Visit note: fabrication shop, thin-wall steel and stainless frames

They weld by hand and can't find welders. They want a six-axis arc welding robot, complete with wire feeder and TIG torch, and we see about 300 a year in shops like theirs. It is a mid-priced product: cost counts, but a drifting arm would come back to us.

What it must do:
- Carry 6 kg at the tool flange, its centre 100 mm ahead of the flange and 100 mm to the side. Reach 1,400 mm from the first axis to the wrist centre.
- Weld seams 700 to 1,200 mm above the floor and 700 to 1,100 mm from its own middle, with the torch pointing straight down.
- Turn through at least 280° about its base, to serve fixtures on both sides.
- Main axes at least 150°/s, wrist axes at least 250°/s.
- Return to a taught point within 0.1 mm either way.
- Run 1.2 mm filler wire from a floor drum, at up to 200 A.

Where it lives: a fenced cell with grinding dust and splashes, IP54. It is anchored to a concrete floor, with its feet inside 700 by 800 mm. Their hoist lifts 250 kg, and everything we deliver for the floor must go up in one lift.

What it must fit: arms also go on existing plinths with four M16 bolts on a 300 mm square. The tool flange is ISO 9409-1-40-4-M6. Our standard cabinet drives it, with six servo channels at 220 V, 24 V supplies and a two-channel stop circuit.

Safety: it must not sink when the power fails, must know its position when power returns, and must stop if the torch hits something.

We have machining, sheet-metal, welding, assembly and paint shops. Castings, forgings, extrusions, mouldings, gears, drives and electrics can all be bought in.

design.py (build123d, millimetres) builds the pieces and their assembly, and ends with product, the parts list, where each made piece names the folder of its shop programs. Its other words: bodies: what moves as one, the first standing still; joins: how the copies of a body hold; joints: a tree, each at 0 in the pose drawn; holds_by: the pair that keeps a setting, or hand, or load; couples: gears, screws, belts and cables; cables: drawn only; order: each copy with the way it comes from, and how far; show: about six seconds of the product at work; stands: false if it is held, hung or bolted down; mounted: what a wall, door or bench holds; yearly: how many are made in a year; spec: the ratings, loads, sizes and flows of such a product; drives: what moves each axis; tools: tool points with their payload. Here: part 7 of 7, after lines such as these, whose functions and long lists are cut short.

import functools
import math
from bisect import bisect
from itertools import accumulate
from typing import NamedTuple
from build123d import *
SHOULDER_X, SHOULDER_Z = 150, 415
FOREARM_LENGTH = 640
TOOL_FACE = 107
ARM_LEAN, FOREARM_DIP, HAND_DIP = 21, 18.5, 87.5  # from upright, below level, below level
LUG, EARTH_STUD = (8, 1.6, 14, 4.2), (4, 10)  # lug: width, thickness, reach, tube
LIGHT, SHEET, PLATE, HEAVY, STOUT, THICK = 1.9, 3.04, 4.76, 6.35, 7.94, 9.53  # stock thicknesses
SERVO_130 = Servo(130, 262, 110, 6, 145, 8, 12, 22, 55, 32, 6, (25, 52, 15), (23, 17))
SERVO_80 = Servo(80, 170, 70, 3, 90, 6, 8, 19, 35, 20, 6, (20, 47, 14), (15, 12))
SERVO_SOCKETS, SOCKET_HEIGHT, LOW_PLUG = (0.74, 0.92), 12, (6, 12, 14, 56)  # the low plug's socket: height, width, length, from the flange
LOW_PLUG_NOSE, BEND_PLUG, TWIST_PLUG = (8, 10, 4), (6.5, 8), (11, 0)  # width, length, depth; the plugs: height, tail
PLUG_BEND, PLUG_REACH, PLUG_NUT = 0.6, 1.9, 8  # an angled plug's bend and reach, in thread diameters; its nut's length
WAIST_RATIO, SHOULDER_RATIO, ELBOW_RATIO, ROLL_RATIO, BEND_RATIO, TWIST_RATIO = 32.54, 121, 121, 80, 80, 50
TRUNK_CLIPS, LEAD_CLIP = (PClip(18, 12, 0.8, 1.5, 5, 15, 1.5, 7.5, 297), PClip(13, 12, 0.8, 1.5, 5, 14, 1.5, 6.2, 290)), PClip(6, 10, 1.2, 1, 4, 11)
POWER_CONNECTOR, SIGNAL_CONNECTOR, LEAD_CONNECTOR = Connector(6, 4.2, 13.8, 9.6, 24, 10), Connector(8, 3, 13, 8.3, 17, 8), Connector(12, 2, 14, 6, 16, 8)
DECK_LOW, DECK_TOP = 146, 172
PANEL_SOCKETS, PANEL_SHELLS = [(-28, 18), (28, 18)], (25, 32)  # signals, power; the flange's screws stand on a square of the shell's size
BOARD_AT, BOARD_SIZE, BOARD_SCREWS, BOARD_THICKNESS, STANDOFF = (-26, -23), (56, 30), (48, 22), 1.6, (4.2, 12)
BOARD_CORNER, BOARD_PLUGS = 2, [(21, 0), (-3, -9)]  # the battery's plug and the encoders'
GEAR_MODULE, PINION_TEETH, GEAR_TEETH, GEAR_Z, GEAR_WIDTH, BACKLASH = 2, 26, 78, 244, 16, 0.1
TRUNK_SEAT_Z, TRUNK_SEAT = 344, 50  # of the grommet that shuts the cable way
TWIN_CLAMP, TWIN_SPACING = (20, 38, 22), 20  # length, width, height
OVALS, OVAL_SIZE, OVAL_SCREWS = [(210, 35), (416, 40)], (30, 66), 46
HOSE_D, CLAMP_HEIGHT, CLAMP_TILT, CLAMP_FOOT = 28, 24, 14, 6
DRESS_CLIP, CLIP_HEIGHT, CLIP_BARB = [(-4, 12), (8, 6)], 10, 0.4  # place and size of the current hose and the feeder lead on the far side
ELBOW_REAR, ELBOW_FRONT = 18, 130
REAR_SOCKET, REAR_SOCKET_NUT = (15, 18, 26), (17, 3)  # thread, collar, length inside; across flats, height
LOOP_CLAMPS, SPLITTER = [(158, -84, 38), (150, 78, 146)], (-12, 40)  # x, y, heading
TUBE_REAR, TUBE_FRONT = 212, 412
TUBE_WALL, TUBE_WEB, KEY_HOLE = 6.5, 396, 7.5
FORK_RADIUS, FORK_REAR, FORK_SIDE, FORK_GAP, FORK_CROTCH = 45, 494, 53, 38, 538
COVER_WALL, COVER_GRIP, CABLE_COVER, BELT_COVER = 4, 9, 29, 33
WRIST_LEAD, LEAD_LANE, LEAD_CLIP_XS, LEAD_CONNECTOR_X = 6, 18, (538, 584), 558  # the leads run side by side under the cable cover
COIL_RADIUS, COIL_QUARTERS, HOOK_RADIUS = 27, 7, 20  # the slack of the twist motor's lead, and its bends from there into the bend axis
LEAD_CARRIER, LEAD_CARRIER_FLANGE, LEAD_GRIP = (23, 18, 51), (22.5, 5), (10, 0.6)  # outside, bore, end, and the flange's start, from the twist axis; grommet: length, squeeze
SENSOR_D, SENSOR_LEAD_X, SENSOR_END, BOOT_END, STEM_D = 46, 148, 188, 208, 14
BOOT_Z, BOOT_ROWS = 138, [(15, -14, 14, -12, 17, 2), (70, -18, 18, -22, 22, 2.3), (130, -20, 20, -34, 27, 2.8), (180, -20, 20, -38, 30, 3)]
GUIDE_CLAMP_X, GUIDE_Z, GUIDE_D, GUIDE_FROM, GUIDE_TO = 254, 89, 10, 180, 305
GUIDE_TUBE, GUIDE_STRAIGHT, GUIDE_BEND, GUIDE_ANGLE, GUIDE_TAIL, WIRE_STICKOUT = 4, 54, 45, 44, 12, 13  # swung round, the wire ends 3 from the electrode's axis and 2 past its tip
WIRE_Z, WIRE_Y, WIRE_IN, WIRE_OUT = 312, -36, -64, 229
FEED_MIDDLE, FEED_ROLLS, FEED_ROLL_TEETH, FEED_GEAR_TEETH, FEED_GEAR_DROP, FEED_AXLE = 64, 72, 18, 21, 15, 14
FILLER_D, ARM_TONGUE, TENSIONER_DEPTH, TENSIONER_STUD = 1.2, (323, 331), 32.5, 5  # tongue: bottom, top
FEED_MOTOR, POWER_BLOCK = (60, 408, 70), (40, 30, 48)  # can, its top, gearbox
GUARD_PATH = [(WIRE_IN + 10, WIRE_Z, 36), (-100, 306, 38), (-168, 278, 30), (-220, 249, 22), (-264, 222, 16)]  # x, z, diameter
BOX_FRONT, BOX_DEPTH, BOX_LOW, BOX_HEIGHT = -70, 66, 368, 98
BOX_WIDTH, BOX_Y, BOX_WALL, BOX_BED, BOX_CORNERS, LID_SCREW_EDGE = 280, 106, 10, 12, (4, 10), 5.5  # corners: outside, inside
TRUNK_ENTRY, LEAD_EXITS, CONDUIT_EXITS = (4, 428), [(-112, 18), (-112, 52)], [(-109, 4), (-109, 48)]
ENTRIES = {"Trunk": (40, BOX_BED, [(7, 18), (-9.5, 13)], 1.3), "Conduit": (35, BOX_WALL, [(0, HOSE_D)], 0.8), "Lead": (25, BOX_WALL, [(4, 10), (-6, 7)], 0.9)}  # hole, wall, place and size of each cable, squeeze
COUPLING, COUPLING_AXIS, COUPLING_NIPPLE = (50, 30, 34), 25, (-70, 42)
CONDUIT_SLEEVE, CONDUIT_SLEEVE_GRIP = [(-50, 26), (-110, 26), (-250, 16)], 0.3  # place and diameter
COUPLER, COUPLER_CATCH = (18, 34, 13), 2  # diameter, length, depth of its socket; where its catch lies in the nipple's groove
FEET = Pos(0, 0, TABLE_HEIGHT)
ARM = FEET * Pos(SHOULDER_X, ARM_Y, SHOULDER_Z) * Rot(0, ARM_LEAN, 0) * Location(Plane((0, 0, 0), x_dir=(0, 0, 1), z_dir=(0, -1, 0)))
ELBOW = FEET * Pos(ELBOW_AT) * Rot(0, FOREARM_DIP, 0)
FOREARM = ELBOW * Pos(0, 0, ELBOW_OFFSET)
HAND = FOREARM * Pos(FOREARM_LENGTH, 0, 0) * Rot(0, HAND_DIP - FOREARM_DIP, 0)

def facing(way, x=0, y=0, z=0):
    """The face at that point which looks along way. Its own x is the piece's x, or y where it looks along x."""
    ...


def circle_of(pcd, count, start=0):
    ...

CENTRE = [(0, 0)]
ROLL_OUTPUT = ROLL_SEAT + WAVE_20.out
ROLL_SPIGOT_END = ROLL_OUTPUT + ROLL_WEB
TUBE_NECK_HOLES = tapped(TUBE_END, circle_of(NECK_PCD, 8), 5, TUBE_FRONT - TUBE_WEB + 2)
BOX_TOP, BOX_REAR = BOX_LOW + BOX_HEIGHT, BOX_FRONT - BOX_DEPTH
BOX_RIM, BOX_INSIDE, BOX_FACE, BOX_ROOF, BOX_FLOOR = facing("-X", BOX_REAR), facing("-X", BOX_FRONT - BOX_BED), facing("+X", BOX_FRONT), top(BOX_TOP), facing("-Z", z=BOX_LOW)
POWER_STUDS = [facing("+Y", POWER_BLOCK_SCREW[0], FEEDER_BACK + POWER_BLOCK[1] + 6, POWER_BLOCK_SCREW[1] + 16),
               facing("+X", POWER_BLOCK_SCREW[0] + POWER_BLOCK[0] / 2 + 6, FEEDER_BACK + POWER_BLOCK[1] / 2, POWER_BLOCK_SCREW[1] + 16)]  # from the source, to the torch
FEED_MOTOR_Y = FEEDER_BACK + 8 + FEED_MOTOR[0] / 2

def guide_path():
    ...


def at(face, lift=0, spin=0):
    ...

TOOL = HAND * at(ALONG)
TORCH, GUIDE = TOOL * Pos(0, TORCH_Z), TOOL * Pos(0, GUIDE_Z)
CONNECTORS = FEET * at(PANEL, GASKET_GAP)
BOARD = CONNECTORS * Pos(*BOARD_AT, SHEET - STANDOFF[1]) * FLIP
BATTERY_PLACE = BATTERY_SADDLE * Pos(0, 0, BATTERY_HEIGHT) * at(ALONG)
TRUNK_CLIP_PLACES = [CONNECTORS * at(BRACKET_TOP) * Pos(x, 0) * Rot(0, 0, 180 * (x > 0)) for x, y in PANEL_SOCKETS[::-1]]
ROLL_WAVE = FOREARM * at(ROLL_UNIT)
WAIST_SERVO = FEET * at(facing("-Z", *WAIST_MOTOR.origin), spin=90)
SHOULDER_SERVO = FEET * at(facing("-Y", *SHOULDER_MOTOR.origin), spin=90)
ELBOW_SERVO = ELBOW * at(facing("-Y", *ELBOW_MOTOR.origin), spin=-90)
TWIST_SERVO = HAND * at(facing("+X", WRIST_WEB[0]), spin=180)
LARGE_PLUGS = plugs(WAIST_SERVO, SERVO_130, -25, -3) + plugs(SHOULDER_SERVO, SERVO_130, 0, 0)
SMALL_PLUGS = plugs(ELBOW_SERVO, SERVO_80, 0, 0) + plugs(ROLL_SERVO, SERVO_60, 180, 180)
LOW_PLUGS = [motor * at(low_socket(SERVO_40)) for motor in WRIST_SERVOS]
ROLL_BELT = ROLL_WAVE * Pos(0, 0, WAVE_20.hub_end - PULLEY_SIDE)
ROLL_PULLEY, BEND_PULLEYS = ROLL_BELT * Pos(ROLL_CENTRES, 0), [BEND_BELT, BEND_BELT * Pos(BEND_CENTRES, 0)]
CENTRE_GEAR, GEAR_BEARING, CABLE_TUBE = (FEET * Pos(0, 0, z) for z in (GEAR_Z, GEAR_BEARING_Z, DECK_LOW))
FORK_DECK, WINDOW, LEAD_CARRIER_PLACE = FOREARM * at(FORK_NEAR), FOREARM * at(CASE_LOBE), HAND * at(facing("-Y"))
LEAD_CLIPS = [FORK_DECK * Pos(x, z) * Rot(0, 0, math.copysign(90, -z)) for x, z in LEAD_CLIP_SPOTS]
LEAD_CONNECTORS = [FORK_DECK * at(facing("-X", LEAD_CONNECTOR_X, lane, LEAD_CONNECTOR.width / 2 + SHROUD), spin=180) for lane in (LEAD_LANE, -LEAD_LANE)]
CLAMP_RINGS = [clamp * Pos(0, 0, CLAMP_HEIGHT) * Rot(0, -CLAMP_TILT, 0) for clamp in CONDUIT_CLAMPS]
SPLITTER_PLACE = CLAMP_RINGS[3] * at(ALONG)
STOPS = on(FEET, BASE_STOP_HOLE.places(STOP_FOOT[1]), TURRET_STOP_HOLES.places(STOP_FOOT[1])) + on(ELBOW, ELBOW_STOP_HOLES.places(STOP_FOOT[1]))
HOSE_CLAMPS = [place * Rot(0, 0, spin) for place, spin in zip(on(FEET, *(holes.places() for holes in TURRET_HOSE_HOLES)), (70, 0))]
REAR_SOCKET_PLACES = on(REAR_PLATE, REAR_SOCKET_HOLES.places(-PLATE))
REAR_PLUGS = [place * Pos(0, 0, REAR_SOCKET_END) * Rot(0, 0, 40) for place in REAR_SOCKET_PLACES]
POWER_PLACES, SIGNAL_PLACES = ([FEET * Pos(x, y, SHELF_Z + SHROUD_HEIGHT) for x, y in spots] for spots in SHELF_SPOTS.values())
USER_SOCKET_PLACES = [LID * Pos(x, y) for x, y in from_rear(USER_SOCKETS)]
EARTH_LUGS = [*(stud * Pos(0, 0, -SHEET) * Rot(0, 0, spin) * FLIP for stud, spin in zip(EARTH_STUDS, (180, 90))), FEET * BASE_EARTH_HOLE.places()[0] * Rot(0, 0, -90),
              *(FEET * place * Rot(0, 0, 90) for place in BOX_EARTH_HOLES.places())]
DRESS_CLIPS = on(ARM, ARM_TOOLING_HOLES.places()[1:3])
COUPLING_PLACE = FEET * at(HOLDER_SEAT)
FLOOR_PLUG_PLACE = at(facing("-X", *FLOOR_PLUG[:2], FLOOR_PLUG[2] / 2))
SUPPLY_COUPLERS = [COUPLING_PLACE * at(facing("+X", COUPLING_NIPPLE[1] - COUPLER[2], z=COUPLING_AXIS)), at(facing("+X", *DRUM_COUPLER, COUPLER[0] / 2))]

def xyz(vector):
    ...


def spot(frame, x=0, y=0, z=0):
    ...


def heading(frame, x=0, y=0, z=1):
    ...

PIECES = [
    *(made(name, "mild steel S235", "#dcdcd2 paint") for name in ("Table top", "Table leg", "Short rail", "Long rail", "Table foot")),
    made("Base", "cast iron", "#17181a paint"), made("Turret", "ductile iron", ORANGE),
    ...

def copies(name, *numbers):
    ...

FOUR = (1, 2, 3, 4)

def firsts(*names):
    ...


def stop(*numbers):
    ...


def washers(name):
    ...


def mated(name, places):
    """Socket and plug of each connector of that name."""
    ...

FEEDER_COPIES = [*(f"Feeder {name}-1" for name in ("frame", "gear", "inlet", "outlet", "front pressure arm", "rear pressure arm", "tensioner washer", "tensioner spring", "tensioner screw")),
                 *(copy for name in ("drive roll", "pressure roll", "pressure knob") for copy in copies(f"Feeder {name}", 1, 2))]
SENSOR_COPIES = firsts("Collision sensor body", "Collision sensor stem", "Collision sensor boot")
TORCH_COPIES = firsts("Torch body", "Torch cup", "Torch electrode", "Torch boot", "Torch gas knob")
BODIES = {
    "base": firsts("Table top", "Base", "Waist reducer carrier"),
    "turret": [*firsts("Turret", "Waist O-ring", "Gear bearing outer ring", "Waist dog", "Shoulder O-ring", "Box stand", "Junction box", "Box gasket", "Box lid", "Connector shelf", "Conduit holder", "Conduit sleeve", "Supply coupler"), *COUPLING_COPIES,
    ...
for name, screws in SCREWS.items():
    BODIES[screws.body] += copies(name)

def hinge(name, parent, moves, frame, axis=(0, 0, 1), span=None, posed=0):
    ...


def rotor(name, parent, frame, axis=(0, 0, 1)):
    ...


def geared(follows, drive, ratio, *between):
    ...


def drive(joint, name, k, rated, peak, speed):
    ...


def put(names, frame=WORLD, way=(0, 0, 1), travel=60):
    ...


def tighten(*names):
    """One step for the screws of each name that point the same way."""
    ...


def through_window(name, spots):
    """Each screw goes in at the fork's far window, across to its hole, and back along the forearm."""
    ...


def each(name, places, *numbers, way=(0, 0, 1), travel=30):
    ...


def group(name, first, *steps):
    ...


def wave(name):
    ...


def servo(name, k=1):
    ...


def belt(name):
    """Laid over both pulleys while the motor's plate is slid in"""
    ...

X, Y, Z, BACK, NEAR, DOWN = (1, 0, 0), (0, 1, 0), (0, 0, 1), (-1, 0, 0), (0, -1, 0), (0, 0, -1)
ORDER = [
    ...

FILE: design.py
    put("@loop plate", ELBOW, DOWN, 30), *tighten("Loop plate screw"), *each("Small motor plug", SMALL_PLUGS[::2], 1, 2, travel=10), *each("Small encoder plug", SMALL_PLUGS[1::2], 1, 2, travel=10),
    group("roll flange", "Roll flange-1", put("Roll sleeve-1", FOREARM, X, 120), put("Neck dowel-2", FOREARM, X)),
    group("tube", "Forearm tube-1", put("Zero pin-1", FOREARM, DOWN), put("@roll flange", FOREARM, BACK), *tighten("Tube screw")),
    put("@tube", FOREARM, X, 100), put(copies("Roll flange screw"), FOREARM, X, TUBE_FRONT - ROLL_OUTPUT + 10), put(firsts("Neck ring", "Neck dowel"), FOREARM, X),
    group("trunnion", "Trunnion-1", put(firsts("Wrist bearing inner ring", "Wrist bearing outer ring"), way=Y)),
    group("bend motor", servo("Wrist", 1), put("Bend motor plate-1", way=Y), *tighten("Bend motor screw"), put("Bend pulley-1", way=Y), *tighten("Bend motor set screw"), *each("Bend motor plug", LOW_PLUGS, 1)),
    group("tool flange", "Tool flange-1", put("Tool dowel-1", TOOL)),
    group("wrist", "Wrist fork-1", put("Wrist body-1", FOREARM, X, 120), put(wave("Bend"), way=Y), *tighten("Bend reducer screw"), put("Bend dowel-1", way=NEAR, travel=100), *tighten("Bend output screw"),
          put(servo("Wrist", 2), HAND, BACK, 140), *tighten("Twist motor screw"), put("Lead carrier-1", way=NEAR), *tighten("Carrier set screw"), put("@trunnion", way=NEAR), *tighten("Trunnion screw"),
          put("Twist motor plug-1", way=NEAR), put("Carrier grommet-1", way=NEAR), put(wave("Twist"), TOOL), *tighten("Twist reducer screw", "Twist draw screw"), put("Wrist gasket-1", HAND, BACK), put("Wrist cap-1", HAND, BACK), *tighten("Wrist cap screw"),
          put("@tool flange", TOOL), *tighten("Flange screw"), put("Bend pulley-2", way=Y), *tighten("Bend input set screw")),
    put("@wrist", FOREARM, X), *through_window("Neck screw", TUBE_NECK_HOLES.spots), put("@bend motor", way=Y, travel=120), belt("Bend belt-1"), *tighten("Bend plate screw"),
    put("Belt cover gasket-1", way=Y), put("Belt cover-1", way=Y), *tighten("Belt cover screw"),
    group("rear cover", "Rear cover-1", put(copies("Rear socket", 1, 2), ELBOW, X), put(copies("Rear socket nut", 1, 2), ELBOW, BACK)),
    put("Rear gasket-1", ELBOW, BACK), put("@rear cover", ELBOW, BACK), *tighten("Rear cover screw"), *each("Rear hybrid plug", REAR_PLUGS, 1, 2, travel=10),
    put(mated("Lead", LEAD_CONNECTORS), way=NEAR), *tighten("Lead socket screw"), put(copies("Lead clip", 1, 2, 3), way=NEAR), put(washers("Lead clip"), way=NEAR), *tighten("Lead clip screw"),
    put("Cable cover gasket-1", way=NEAR), put("Cable cover-1", way=NEAR), *tighten("Cable cover screw"),
    group("adapter", "Sensor adapter-1", put("Sensor dowel-1", TOOL)),
    put("@adapter", TOOL), *tighten("Adapter screw"), put(SENSOR_COPIES, TOOL), *tighten("Sensor screw"),
    group("torch", TORCH_COPIES, put("Torch bracket-1", TOOL, travel=200), put(firsts("Wire guide holder", "Wire guide sleeve"), TOOL, travel=240), put("Guide clamp-1", TOOL, travel=160), put("Wire guide tube-1", TOOL, travel=120)),
    put("@torch", TOOL, travel=30), put("Stem dowel-1", TOOL, X), *tighten("Torch clamp screw", "Rod clamp screw"),
    group("feeder base", "Feeder base-1", put("Hose arm-1", ELBOW, DOWN), *tighten("Hose arm screw"), put("Hose extension-1", ELBOW, DOWN), *tighten("Hose extension screw", "Hose tie screw"),
          put(copies("Hose tie nut", 1, 2), ELBOW, DOWN), put(copies("Insulator", *FOUR), ELBOW)),
    put("@feeder base", ELBOW), *tighten("Feeder base screw"), put("Feeder plate-1", ELBOW), *tighten("Insulator screw"),
    put(firsts("Feed motor", "Power block"), way=Y, travel=100), *tighten("Feeder back screw"),
    group("inlet guide", "Feeder inlet-1", put("Guide seal-1", ELBOW, X)), group("outlet guide", "Feeder outlet-1", put("Guide seal-2", ELBOW, BACK)),
    group("wire drive", [copy for copy in FEEDER_COPIES if copy not in ("Feeder inlet-1", "Feeder outlet-1")], put("@inlet guide", ELBOW, BACK), put("@outlet guide", ELBOW, X)),
    put("Feeder gasket-1", way=NEAR), put("@wire drive", way=NEAR), *tighten("Feed frame screw", "Feeder gear screw"), put(copies("Feed frame nut", 1, 2), way=Y, travel=80),
    put("Feeder cover-1", way=NEAR), *tighten("Feeder cover screw"), put("Bend guard-1", ELBOW, BACK, 20),
    put(["Supply plug-1", "Supply coupler-2"]),
]


# ---------------------------------------------------------------- cables
def cable(d, *stretches, finish="black rubber"):
    """Each stretch is a body, a frame and points in it. A point is (x, y, z), followed by the cable's direction where a plug."""
    marks = [(body, spot(frame, *point[:3]), point[3:] and Vector(heading(frame, *point[3:]))) for body, frame, *points in stretches for point in points]
    chords = [b[1] - a[1] for a, b in zip(marks, marks[1:])]
    ways = [chords[0], *(a / a.length**2 + b / b.length**2 for a, b in zip(chords, chords[1:])), chords[-1]]
    return {"d": d, "finish": finish, "through": [[body, xyz(point), xyz((way or free).normalized())] for (body, point, way), free in zip(marks, ways)]}


def into(plug, d, body):
    return body, plug, (PLUG_REACH * d, 0, 3 + PLUG_BEND * d, *BACK)


def through_clip(body, place, clip, way):
    """Along the clip's y (1) or against it (-1)."""
    return body, place, *((0, way * end * clip.width / 2, clip.height, 0, way, 0) for end in (-1, 1))


def trunk(k, socket, *loop):
    """Torsion cores for 360 degrees a metre, laid loose in a soft sleeve. From its clip to the turret's grommet 700 mm lie free, in a loop round the base and up the liner: the waist's 165 degrees each way are 240 a metre.
    The loop also lets the connector plate swing out for the battery."""
    (x, y), (entry_y, entry_z), (aside, d) = PANEL_SOCKETS[socket], TRUNK_ENTRY, ENTRIES["Trunk"][2][k]
    return cable(d, ("base", CONNECTORS, (x, y, SHEET - 16, *DOWN)), through_clip("base", TRUNK_CLIP_PLACES[k], TRUNK_CLIPS[k], math.copysign(1, x)), ("base", FEET, *loop, (aside, 0, DECK_LOW - 4, *Z)),
                 ("turret", FEET, (aside, 0, TRUNK_SEAT_Z + 8, *Z), (BOX_FRONT + 2, entry_y, entry_z + aside, *BACK), (BOX_INSIDE.origin.X - 2, entry_y, entry_z + aside, *BACK)))


def ends(size, places, side):
    """Where wires reach these connectors of the shelf: the plugs from above (1), the sockets from below (-1). Each comes along its row and bends in."""
    z = size.plug if side > 0 else -size.socket
    return [("turret", place, (0, -WIRE_BEND, z + side * WIRE_BEND, *Y), (0, 0, z, 0, 0, -side)) for place in places]


def loom(d, branches, *faces):
    """The cores of a cable whose jacket ends in its grommet: laced through those faces, a strand of that size branches off to each connector."""
    spots = circle_of(d / math.sin(math.pi / len(branches)), len(branches), -90) if len(branches) > 1 else CENTRE
    return [cable(d, *(("turret", FEET * at(face), (u, v, 0, *Z)) for face in faces), branch, finish="grey plastic") for (u, v), branch in zip(sorted(spots, key=lambda spot: spot[1]), branches)]


def trunk_end(k):
    return facing("-X", BOX_INSIDE.origin.X - 2, TRUNK_ENTRY[0], TRUNK_ENTRY[1] + ENTRIES["Trunk"][2][k][0])


def conduit_end(k, way):
    return *CONDUIT_EXITS[k], BOX_LOW + BOX_WALL + 2, *way


def lead_end(plug, way):
    (x, y), aside = LEAD_EXITS[plug // 2], ENTRIES["Lead"][2][plug % 2][0]
    return x + aside, y, BOX_TOP - BOX_WALL - 2, *way


def main_lead(plug, *points):
    end = lead_end(plug, Z)
    return cable(ENTRIES["Lead"][2][plug % 2][1], ("turret", FEET, end, (*end[:2], BOX_TOP + 8, *Z), *points), into(LARGE_PLUGS[plug], SERVO_130.sockets[plug % 2], "turret"))


def main_cores(plug, *lane):
    size, places = ((POWER_CONNECTOR, POWER_PLACES), (SIGNAL_CONNECTOR, SIGNAL_PLACES))[plug % 2]
    return loom(5 - plug % 2, ends(size, [places[plug // 2]], 1), facing("-Z", *lead_end(plug, ())), facing("+Y", *lane))[0]


def user_lead(k, row, *points):
    """Its length lets the lid open far enough to be unplugged."""
    return cable(3, ("turret", USER_SOCKET_PLACES[k], (0, 0, -7.5, *DOWN)), ("turret", FEET, *points), ends(SIGNAL_CONNECTOR, SIGNAL_PLACES[6:], 1)[row])


def earth_lead(k, body, *stretches):
    return cable(3, (body, EARTH_LUGS[k], (LUG[2], 0, LUG[3] / 2, *X)), *stretches, finish="#8fb31d plastic")


def clamped(k, clamp):
    """Where the current hose (0) or the feeder lead (1) passes that hose clamp."""
    return "turret", HOSE_CLAMPS[clamp], *((end * TWIN_CLAMP[0] / 2, (k - 0.5) * TWIN_SPACING, TWIN_CLAMP[2] / 2, *X) for end in (-1, 1))


def up_the_arm(k, rise, loop):
    """Clamped on the turret, out of the tracks of both dogs; the loop behind the arm gives the shoulder its travel."""
    over = [stretch for clamp, points in enumerate((rise, loop)) for stretch in (clamped(k, clamp), ("turret", FEET, *points))]
    return over + [("arm", clip, *((x, DRESS_CLIP[k][0], CLIP_HEIGHT, *X) for x in (-7, 7))) for clip in DRESS_CLIPS]


def outlet(k):
    return "elbow", SPLITTER_PLACE, (*circle_of(18, 6)[k], SPLITTER[1], *Z)


def elbow_lead(k, plug, *points):
    return cable(7, outlet(k), ("elbow", ELBOW, *points), into(SMALL_PLUGS[plug], SERVO_80.sockets[plug % 2], "elbow"))


def rear_lead(k, plug, *points):
    return cable(WRIST_LEAD, outlet(k), ("elbow", ELBOW, *points), into(REAR_PLUGS[plug], REAR_SOCKET[0], "elbow"))


def wrist_lead(k, side):
    """Screened hybrid torsion cable for 360 degrees a metre, with thin-wall cores, 4 x 0.25 and 8 x 0.08 mm2.
    It lies slack in the tube: 530 mm are free from its socket's gland to the clip on the fork, and the whole roll twists them 340 a metre."""
    slack = [(x, y * side, z * side) for x, y, z in ((288, -27, 14), (329, -27, -9))]
    return cable(WRIST_LEAD, ("elbow", REAR_SOCKET_PLACES[k], (0, 0, -REAR_SOCKET[2], *DOWN)), ("elbow", FOREARM, (ELBOW_FRONT - 10, 2.5 * side, 2.5 * side, *X)),
                 ("forearm", FOREARM, (ROLL_SPIGOT_END + 4, 2.5 * side, 2.5 * side, *X), *slack, (TUBE_WEB, 0, 4 * side, *X), (437, -8, 6 * side), (467, -28, 13 * side), (496, -49, 18 * side)),
                 through_clip("forearm", LEAD_CLIPS[k], LEAD_CLIP, side), ("forearm", LEAD_CONNECTORS[k], (0, 0, LEAD_CONNECTOR.plug, *DOWN)))


def motor_tail(k, *stretches):
    """From the wrist lead's connector to its motor."""
    return cable(WRIST_LEAD, ("forearm", LEAD_CONNECTORS[k], (0, 0, -LEAD_CONNECTOR.socket, *DOWN)), *stretches)


def from_floor(d, y, z, points, *stretches):
    return cable(d, ("base", FLOOR_PLUG_PLACE, (y, z, 0, *DOWN)), ("base", FEET, *points), *stretches)


WIRE_BEND = 11
UNDER_COVER, COIL_END = -FORK_SIDE - WRIST_LEAD / 2 - 2.5, COVER_WALL + WRIST_LEAD / 2 - FORK_SIDE - CABLE_COVER
# The twist motor's lead is coiled round the bend axis under the cable cover: 440 mm lie free between the fork's clip and the carrier's grommet, and the bend only winds and unwinds them
COIL = [(FOREARM_LENGTH + x, UNDER_COVER + (COIL_END - UNDER_COVER) * k / (COIL_QUARTERS - 1), z, -z, 0, x) for k, (x, z) in enumerate((circle_of(2 * COIL_RADIUS, 4, -90) * 2)[:COIL_QUARTERS])]
HOOK_ANGLE = 180 - math.degrees(math.asin((COIL_RADIUS - HOOK_RADIUS) / (math.sqrt(2) * HOOK_RADIUS)))
HOOK_X, HOOK_Z = circle_of(2 * math.sqrt(2) * HOOK_RADIUS, 1, HOOK_ANGLE)[0]
HOOK = [(FOREARM_LENGTH + HOOK_X + x, COIL_END, HOOK_Z + z, -z, 0, x) for angle in (90, 160, 230, HOOK_ANGLE + 135) for x, z in circle_of(2 * HOOK_RADIUS, 1, angle)]
GUIDE_PATH = guide_path()
FILLER = [(*GUIDE_PATH.position_at(k / 6), *GUIDE_PATH.tangent_at(k / 6)) for k in range(7)]
CABLES = [
    trunk(0, 1, (44, 23, 68), (56, -39, 59), (31, -94, 39), (-30, -109, 22), (-81, -70, 20), (-79, -11, 29), (-41, 18, 54), (-5, 13, 90)),  # power
    trunk(1, 0, (-6, 30, 69), (30, -19, 73), (33, -79, 61), (-18, -112, 41), (-72, -84, 35), (-80, -31, 42), (-53, 3, 63), (-21, 8, 97)),  # signals
    cable(3, ("base", BATTERY_PLACE, (0, 7, 21, *Y)), ("base", FEET, (40, 102, 103), (8, 102, 104)), ("base", BOARD, (*BOARD_PLUGS[0], BOARD_THICKNESS, *DOWN))),
    cable(4, ("base", BOARD, (*BOARD_PLUGS[1], BOARD_THICKNESS, *Z)), ("base", FEET, (-33, 106, 98), (-42, 101, 84), (-42, 112, 71)), ("base", CONNECTORS, (PANEL_SOCKETS[0][0] - 10, PANEL_SOCKETS[0][1] - 5, SHEET - 16, *Z))),
    earth_lead(0, "base", ("base", FEET, (-24, 127, 82), (-12, 111, 78), (8, 110, 70)), ("base", CONNECTORS, (PANEL_SOCKETS[1][0] - 11.5, PANEL_SOCKETS[1][1] - 3, SHEET - 16, *Z))),
    earth_lead(2, "base", ("base", FEET, (45, 76, 132), (46, 98, 88)), ("base", CONNECTORS, (PANEL_SOCKETS[1][0] + 11, PANEL_SOCKETS[1][1] - 6, SHEET - 16, *Z))),
    earth_lead(3, "turret", ("turret", FEET, (-87, 30, 422), (-92, 17, 430)), ("turret", FEET * at(trunk_end(0)), (7, 0, 0, *DOWN))),
    earth_lead(4, "turret", ("turret", FEET, (-90, 68, 416), (-111, 70, 410), (-130, 68, 413)), ("turret", EARTH_LUGS[1], (LUG[2], 0, LUG[3] / 2, *BACK))),
    user_lead(0, 0, (-122, 0, 440), (-123, 35, 440), (-104, 72, 436)), user_lead(1, 1, (-123, 26, 420), (-126, 52, 428)), user_lead(2, 1, (-122, 50, 406), (-121, 66, 426)),
    # the trunks and the control bundle feed the shelf's sockets from below; the leads of axes 1 and 2 and the arm's conduit plug in from above
    *loom(5, ends(POWER_CONNECTOR, POWER_PLACES, -1), trunk_end(0), facing("+Y", -99, 24, 431), facing("+Y", -96, 84, 388)),
    *loom(3.5, ends(SIGNAL_CONNECTOR, SIGNAL_PLACES[:6], -1), trunk_end(1), facing("+Y", -99, 20, 412), facing("+Y", -123, 80, 387)),
    *loom(4, ends(SIGNAL_CONNECTOR, SIGNAL_PLACES[6:], -1), facing("+Z", *conduit_end(1, ())), facing("+Y", -109, 62, 391)),
    *loom(4, ends(POWER_CONNECTOR, POWER_PLACES[2:], 1) + ends(SIGNAL_CONNECTOR, SIGNAL_PLACES[2:6], 1), facing("+Z", *conduit_end(0, ())), facing("+Z", -113, 2, 408), facing("+Y", -114, 30, 431), facing("+Y", -111, 104, 447)),
    main_cores(0, -98, 34, 442), main_cores(1, -127, 32, 444), main_cores(2, -104, 64, 446), main_cores(3, -120, 64, 446),
    main_lead(0, (-84, 13, 514)), main_lead(1, (-98, 15, 528)),
    main_lead(2, (-108, 78, 528), (-102, 125, 542), (-55, 192, 524)), main_lead(3, (-119, 76, 538), (-115, 130, 555), (-60, 222, 530)),
    cable(HOSE_D, ("turret", FEET, conduit_end(0, DOWN), (*CONDUIT_EXITS[0], BOX_LOW - 4, *DOWN), (-139, -37, 276), (-93, -129, 230), (37, -198, 236)),
          ("arm", FEET, (125, -191, 392)), ("arm", CLAMP_RINGS[0], (0, 0, 0, *BACK)), ("arm", ARM, (174, 21, 46), (*OVALS[0], 45), (300, 58, 46), (*OVALS[1], 38), (439, 34, 37)), ("arm", CLAMP_RINGS[1], (-4, 0, 0, *X), (9, 0, 0, *X)),
          ("arm", ARM, (600, 52, 74)), ("elbow", ELBOW, (-17, -178, 78), (40, -164, 86), (96, -130, 68)), ("elbow", CLAMP_RINGS[2], (0, 0, 0, *BACK)), ("elbow", ELBOW, (198, 19, 28)), ("elbow", SPLITTER_PLACE, (0, 0, SPLITTER[0], *Z)), finish="#4b5258 plastic"),
    elbow_lead(0, 0, (90, 125, 2), (46, 135, -60)), elbow_lead(1, 1, (93, 135, -5), (77, 169, -39)), elbow_lead(2, 2, (67, 130, 35), (35, 140, 55)), elbow_lead(3, 3, (58, 124, 41), (6, 136, 56)),
    rear_lead(4, 0, (62, 89, 37), (11, 72, 62), (-12, 50, 88)), rear_lead(5, 1, (58, 84, 46), (8, 60, 54), (-12, 34, 76)), wrist_lead(0, 1), wrist_lead(1, -1),
    motor_tail(0, ("forearm", FOREARM, (600, -64, -3), (581, -73, -28), (537, -73, -22), (496, -64, 2)), ("forearm", LOW_PLUGS[0], (0, -LOW_PLUG[2] / 2 - BEND_PLUG[1], BEND_PLUG[0] / 2, *Y))),
    motor_tail(1, through_clip("forearm", LEAD_CLIPS[2], LEAD_CLIP, -1), ("forearm", FOREARM, *COIL, *HOOK, (FOREARM_LENGTH, COIL_END + HOOK_RADIUS, 0, *Y)),
               ("wrist", LEAD_CARRIER_PLACE, (0, 0, LEAD_CARRIER[2] + 2, *DOWN)), ("wrist", LOW_PLUGS[1], (0, 0, TWIST_PLUG[0], *DOWN))),
    # the welding dress: wire conduit, its supply from the drum, liner, filler wire, torch hose, sensor lead, and from the supply plug the current and gas, the feed motor's lead and the control bundle;
    # wire conduit and torch hose bow to the far side, which gives them the length for the arm's lowest reach and the wrist's whole bend
    cable(12, ("turret", COUPLING_PLACE, *((x, 0, COUPLING_AXIS, *BACK) for x in (COUPLING_NIPPLE[0], CONDUIT_SLEEVE[-1][0]))), ("turret", FEET, (-460, 175, 830), (-475, 225, 845), (-490, 460, 945)), ("elbow", FEET, (-110, 245, 1160), (40, 40, 1205)),
          ("elbow", ELBOW, *((x, WIRE_Y, z) for x, z, d in GUARD_PATH[:0:-1]), (WIRE_IN, WIRE_Y, WIRE_Z, *X))),
    cable(12, ("base", SUPPLY_COUPLERS[1], (0, 0, COUPLER[1], *Z)), ("base", FEET, (-308, -300, -330), (-292, -286, -120), (-218, -305, 66), (-134, -150, 232)), ("turret", FEET, (-80, -91, 315), (-64, -61, 396)),
          ("turret", SUPPLY_COUPLERS[0], (0, 0, COUPLER[1], *DOWN))),
    cable(11, ("elbow", ELBOW, (WIRE_OUT, WIRE_Y, WIRE_Z, *X), (342, -36, 330), (509, -30, 387), (645, -25, 425)), ("flange", ELBOW, (735, -20, 396), (777, -22, 327), (786, -30, 228), (772, -30, 121)), ("wire guide", GUIDE, (0, 0, GUIDE_FROM, *Z))),
    cable(FILLER_D, ("wire guide", GUIDE, (0, 0, GUIDE_FROM, *Z), *FILLER, (*(GUIDE_PATH @ 1 + (GUIDE_PATH % 1) * WIRE_STICKOUT), *(GUIDE_PATH % 1))), finish="copper"),
    cable(15, ("elbow", ELBOW * at(POWER_STUDS[1]), (0, 0, 0, *Z)), ("elbow", ELBOW, (297, 35, 228), (392, 125, 200), (504, 185, 203)), ("flange", ELBOW, (616, 150, 218), (692, 50, 218)), ("flange", HAND, (BOOT_ROWS[0][0], 0, BOOT_Z + 2, *X))),
    cable(5, ("flange", TOOL, (0, SENSOR_D / 2 + 6, SENSOR_LEAD_X, *Y)), ("flange", HAND, (SENSOR_LEAD_X + 2, 10, 66), (SENSOR_LEAD_X - 8, 8, BOOT_Z - 33))),
    from_floor(DRESS_CLIP[0][1], -14, 8, [(-302, -273, -330), (-292, -254, -120), (-272, -243, -18), (-216, -202, 52), (-160, -176, 113), (-110, -202, 200), (-87, -181, 226)],
               *up_the_arm(0, [(-10, -86, 372), (-22, -51, 440), (9, -41, 510)], [(141, -33, 565), (155, 44, 620), (183, 91, 598), (217, 66, 541), (202, -17, 543)]),
               ("elbow", ELBOW, (-33, -23, -109), (-22, 86, -113), (-10, 190, -72), (4, 224, 20), (44, 212, 125), (120, 175, 220), (178, 100, 255)), ("elbow", ELBOW * at(POWER_STUDS[0]), (0, 0, 0, *DOWN))),
    from_floor(DRESS_CLIP[1][1], -15, -4, [(-312, -262, -330), (-302, -258, -118), (-279, -248, -10), (-220, -212, 56), (-164, -188, 114), (-110, -202, 179), (-76, -157, 239)],
               *up_the_arm(1, [(-28, -84, 370), (-32, -39, 440), (6, -23, 512)], [(130, -10, 553), (141, 68, 618), (195, 118, 590), (222, 56, 553), (218, -16, 551)]),
               ("elbow", ELBOW, (-88, -76, -56), (-115, 11, 23), (-130, 100, 116), (-137, 150, 200), (-129, 140, 276), (-70, 80, 332), (FEED_MIDDLE - FEED_MOTOR[0] / 2 + 1, FEED_MOTOR_Y, FEED_MOTOR[1] - 50, *X))),
    from_floor(HOSE_D, 4, 0, [(-308, -236, -330), (-297, -228, -120), (-276, -200, -12), (-218, -90, 115)], ("turret", FEET, (-176, -1, 236), (*CONDUIT_EXITS[1], BOX_LOW, *Z), conduit_end(1, Z))),
]

LEGS = copies("Table leg", *FOUR)
TABLE_SEAMS = [*zip(LEGS, copies("Table foot", *FOUR)), *(("Table top-1", tube) for tube in (*LEGS, *copies("Short rail", 3, 4), *copies("Long rail", 3, 4, 5, 6))),
               *((f"{name} rail-{k + level}", LEGS[end]) for name, sides in (("Short", ((2, 3), (0, 1))), ("Long", ((1, 2), (0, 3)))) for level in (1, 3) for k, ends in enumerate(sides) for end in ends),
               *((bearer, rail) for bearer in copies("Long rail", 5, 6) for rail in copies("Short rail", 3, 4))]

product = {
    "name": "Six-axis arc welding robot",
    "yearly": 300,
    "pieces": {name: words for piece in PIECES for name, words in piece.items()},
    "bodies": BODIES,

    "joins": [[*firsts(a, b), "press"] for a, b in (("Gear bearing inner ring", "Centre gear"), ("Wrist bearing inner ring", "Trunnion"),
                                                    ("Small lip seal", "Elbow housing"), ("Zero pin", "Forearm tube"), ("Carrier dowel", "Base"), ("Bend dowel", "Wrist body"), ("Carrier grommet", "Lead carrier"),
                                                    ("Bend motor plug", "Wrist motor housing"), ("Conduit sleeve", "Conduit coupling nipple"), ("Tool dowel", "Tool flange"), ("Sensor dowel", "Sensor adapter"), ("Stem dowel", "Collision sensor stem"))]
             + [[seal, "Turret-1", "press"] for seal in (*firsts("Waist lip seal", "Large lip seal"), "Trunk grommet-2")] + [["Twist motor plug-1", "Wrist motor housing-2", "press"], ["Guide seal-1", "Feeder inlet-1", "press"], ["Guide seal-2", "Feeder outlet-1", "press"]]
             + [[pin, "Lower arm-1", "press"] for pin in copies("Carrier dowel", 2, 3)] + [[pin, "Elbow housing-1", "press"] for pin in firsts("Roll case dowel", "Roll case diamond pin")]
             + [[grommet, "Junction box-1", "press"] for grommet in ("Trunk grommet-1", *copies("Conduit grommet", 1, 2), *copies("Lead grommet", 1, 2))]
             + [[post, "Connector plate-1", "press"] for post in (*copies("Standoff", *FOUR), "Earth stud-1")] + [["Earth stud-2", "Box lid-1", "press"]]  # self-clinching
             + [[a, b, "glue"] for a, b in (("Roll sleeve-1", "Roll flange-1"), ("Belt bridge-1", "Roll case-1"), ("Feeder gasket-1", "Feeder plate-1"), *(stop(k + 1) for k in range(len(STOPS))))]
             + [["Supply coupler-1", "Conduit coupling nipple-1", "snap"]] + [[clip, "Lower arm-1", "snap"] for clip in copies("Dress clip", 1, 2)]
             + [[socket, "Connector shelf-1", "snap"] for socket in (*mated("Power", POWER_PLACES)[::2], *mated("Signal", SIGNAL_PLACES)[::2])]
             + [[a, b, "weld"] for a, b in TABLE_SEAMS]
             + [[a, b, "clamp"] for a, b in (("Battery-1", "Battery clip-1"), ("Harness splitter-1", "Conduit clamp-4"), ("Torch bracket-1", "Collision sensor stem-1"), ("Torch bracket-1", "Torch body-1"),
                                             ("Guide clamp-1", "Torch body-1"))],
    "joints": [
        hinge("waist", "base", "turret", FEET, Z, (-165, 165)),
        hinge("shoulder", "turret", "arm", FEET * Pos(SHOULDER_X, 0, SHOULDER_Z), Y, (-75, 135), ARM_LEAN),
        hinge("elbow", "arm", "elbow", ELBOW, Y, (-170, 83), FOREARM_DIP - ARM_LEAN),
        # roll and twist have the bare robot's ranges; with the torch's hoses on, the controller keeps them to about half
        hinge("roll", "elbow", "forearm", ROLL_WAVE, Z, (-180, 180)),
        # with the torch on, the controller keeps the bend within 70 degrees toward the torch's side, where its boot would meet the fork at 76
        hinge("bend", "forearm", "wrist", HAND, Y, (-130, 130), HAND_DIP - FOREARM_DIP),
        hinge("twist", "wrist", "flange", TOOL * Pos(0, 0, TOOL_FACE), Z, (-360, 360)),
        rotor("wire guide", "flange", GUIDE * Pos(0, 0, GUIDE_CLAMP_X)) | {"holds_by": firsts("Guide clamp", "Wire guide sleeve")},  # set by hand within half a turn, and clamped; the liner's end swivels on it
        rotor("centre gear", "turret", CENTRE_GEAR), rotor("waist rotor", "turret", WAIST_SERVO, DOWN), rotor("shoulder rotor", "turret", SHOULDER_SERVO, DOWN), rotor("elbow rotor", "elbow", ELBOW_SERVO, DOWN),
        rotor("roll input", "elbow", ROLL_BELT), rotor("roll rotor", "elbow", ROLL_PULLEY), rotor("bend input", "forearm", BEND_PULLEYS[1]), rotor("bend rotor", "forearm", BEND_PULLEYS[0]), rotor("twist rotor", "wrist", TWIST_SERVO),
    ],
    "couples": [
        geared("centre gear", "waist", -WAIST_RATIO, "Waist reducer input", "Waist reducer carrier"),
        {"follows": "waist rotor", "drive": "centre gear", "ratio": -GEAR_TEETH / PINION_TEETH, "between": firsts("Pinion", "Centre gear")},
        geared("shoulder rotor", "shoulder", SHOULDER_RATIO, "Shoulder reducer input", "Shoulder reducer carrier"),
        geared("elbow rotor", "elbow", -ELBOW_RATIO, "Elbow reducer input", "Elbow reducer carrier"),
        geared("roll input", "roll", -ROLL_RATIO, "Roll reducer wave generator", "Roll reducer flexspline"),
        {"follows": "roll rotor", "drive": "roll input", "between": firsts("Roll pulley", "Ring pulley"), "belt": "Roll belt-1"},
        geared("bend input", "bend", -BEND_RATIO, "Bend reducer wave generator", "Bend reducer flexspline"),
        {"follows": "bend rotor", "drive": "bend input", "between": copies("Bend pulley", 1, 2), "belt": "Bend belt-1"},
        geared("twist rotor", "twist", -TWIST_RATIO, "Twist reducer wave generator", "Twist reducer flexspline"),
    ],
    "drives": [drive("waist", "Main", 1, 480, 1200, 175), drive("shoulder", "Main", 2, 620, 1800, 175), drive("elbow", "Elbow", 1, 167, 412, 185),
               drive("roll", "Roll", 1, 34, 74, 330), drive("bend", "Wrist", 1, 18, 43, 360), drive("twist", "Wrist", 2, 11, 23, 600)],
    "tools": [{"on": "Tool flange-1", "at": xyz(spot(HAND, TOOL_FACE)), "payload_kg": 6}],
    # Supply rails, from the controller's cabinet, which is left out:
    #   motor power, 220 V three-phase from six servo channels: waist and shoulder 10 A (30 A peak), elbow 4.4 A (13), roll 2.8 A (8.5), bend and twist 1 A (3)
    #   brakes, 24 V 3 A in all, one relay output each; the two-channel stop circuit cuts all six channels and drops these relays
    #   encoders, 5 V 0.6 A and one RS-485 pair each; with the power off, 3.6 V 0.3 mA from the battery through the battery board
    #   user sockets, wire feed motor (24 V 2.5 A) and collision sensor (24 V, in the stop circuit)
    #   welding current, 200 A, and shielding gas from the welding source, in one hose to the power block and on to the torch
    # The cabinet holds the fuses and the earth fault switch. The power trunk's earth core has a screw or stud on connector plate, base, junction box and lid,
    # and goes on through each motor's plug to the link that carries the motor. The work is earthed at the welding source; feeder, wire guide and torch are insulated from the arm.
    # The collision sensor's pair runs back along the torch hose and the feeder's lead
    # Motors and brakes hang on the power trunk, encoders on the signal trunk. From the connector shelf axes 1 and 2 have two leads each; the grey conduit
    # carries the rest to the splitter, where axes 3 and 4 get two leads each and axes 5 and 6 one hybrid lead each, with connectors at the rear cover and in the fork.
    "cables": CABLES,
    "order": ORDER,
    "show": [
        {"move": {"shoulder": -18, "elbow": -8, "bend": -20, "wire guide": 180}, "seconds": 0.8},
        {"move": {"waist": -50, "shoulder": 8, "elbow": 6, "roll": 35, "bend": -10, "twist": -70}, "seconds": 1.1},
        {"move": {"waist": 35, "shoulder": 8, "elbow": 6, "roll": -35, "bend": -10, "twist": 70}, "seconds": 2, "steady": True},
        {"move": {"waist": 120, "shoulder": -30, "elbow": -15, "roll": 0, "bend": -45, "twist": 0}, "seconds": 1},
        {"move": {"waist": 0, "shoulder": 0, "elbow": 0, "bend": 0}, "seconds": 1.2},
    ],
    "stands": False,
    "mounted": copies("Table foot", *FOUR),  # by M12 floor anchors, inside the fence of a cell
    # the gas flows only in bought hoses, the power block and the torch
    "spec": {"grams": 216000, "volts": 220, "ip": 54, "mates": [["Tool flange-1", "PCD 40"], ["Base-1", "holes 300"]]},
}
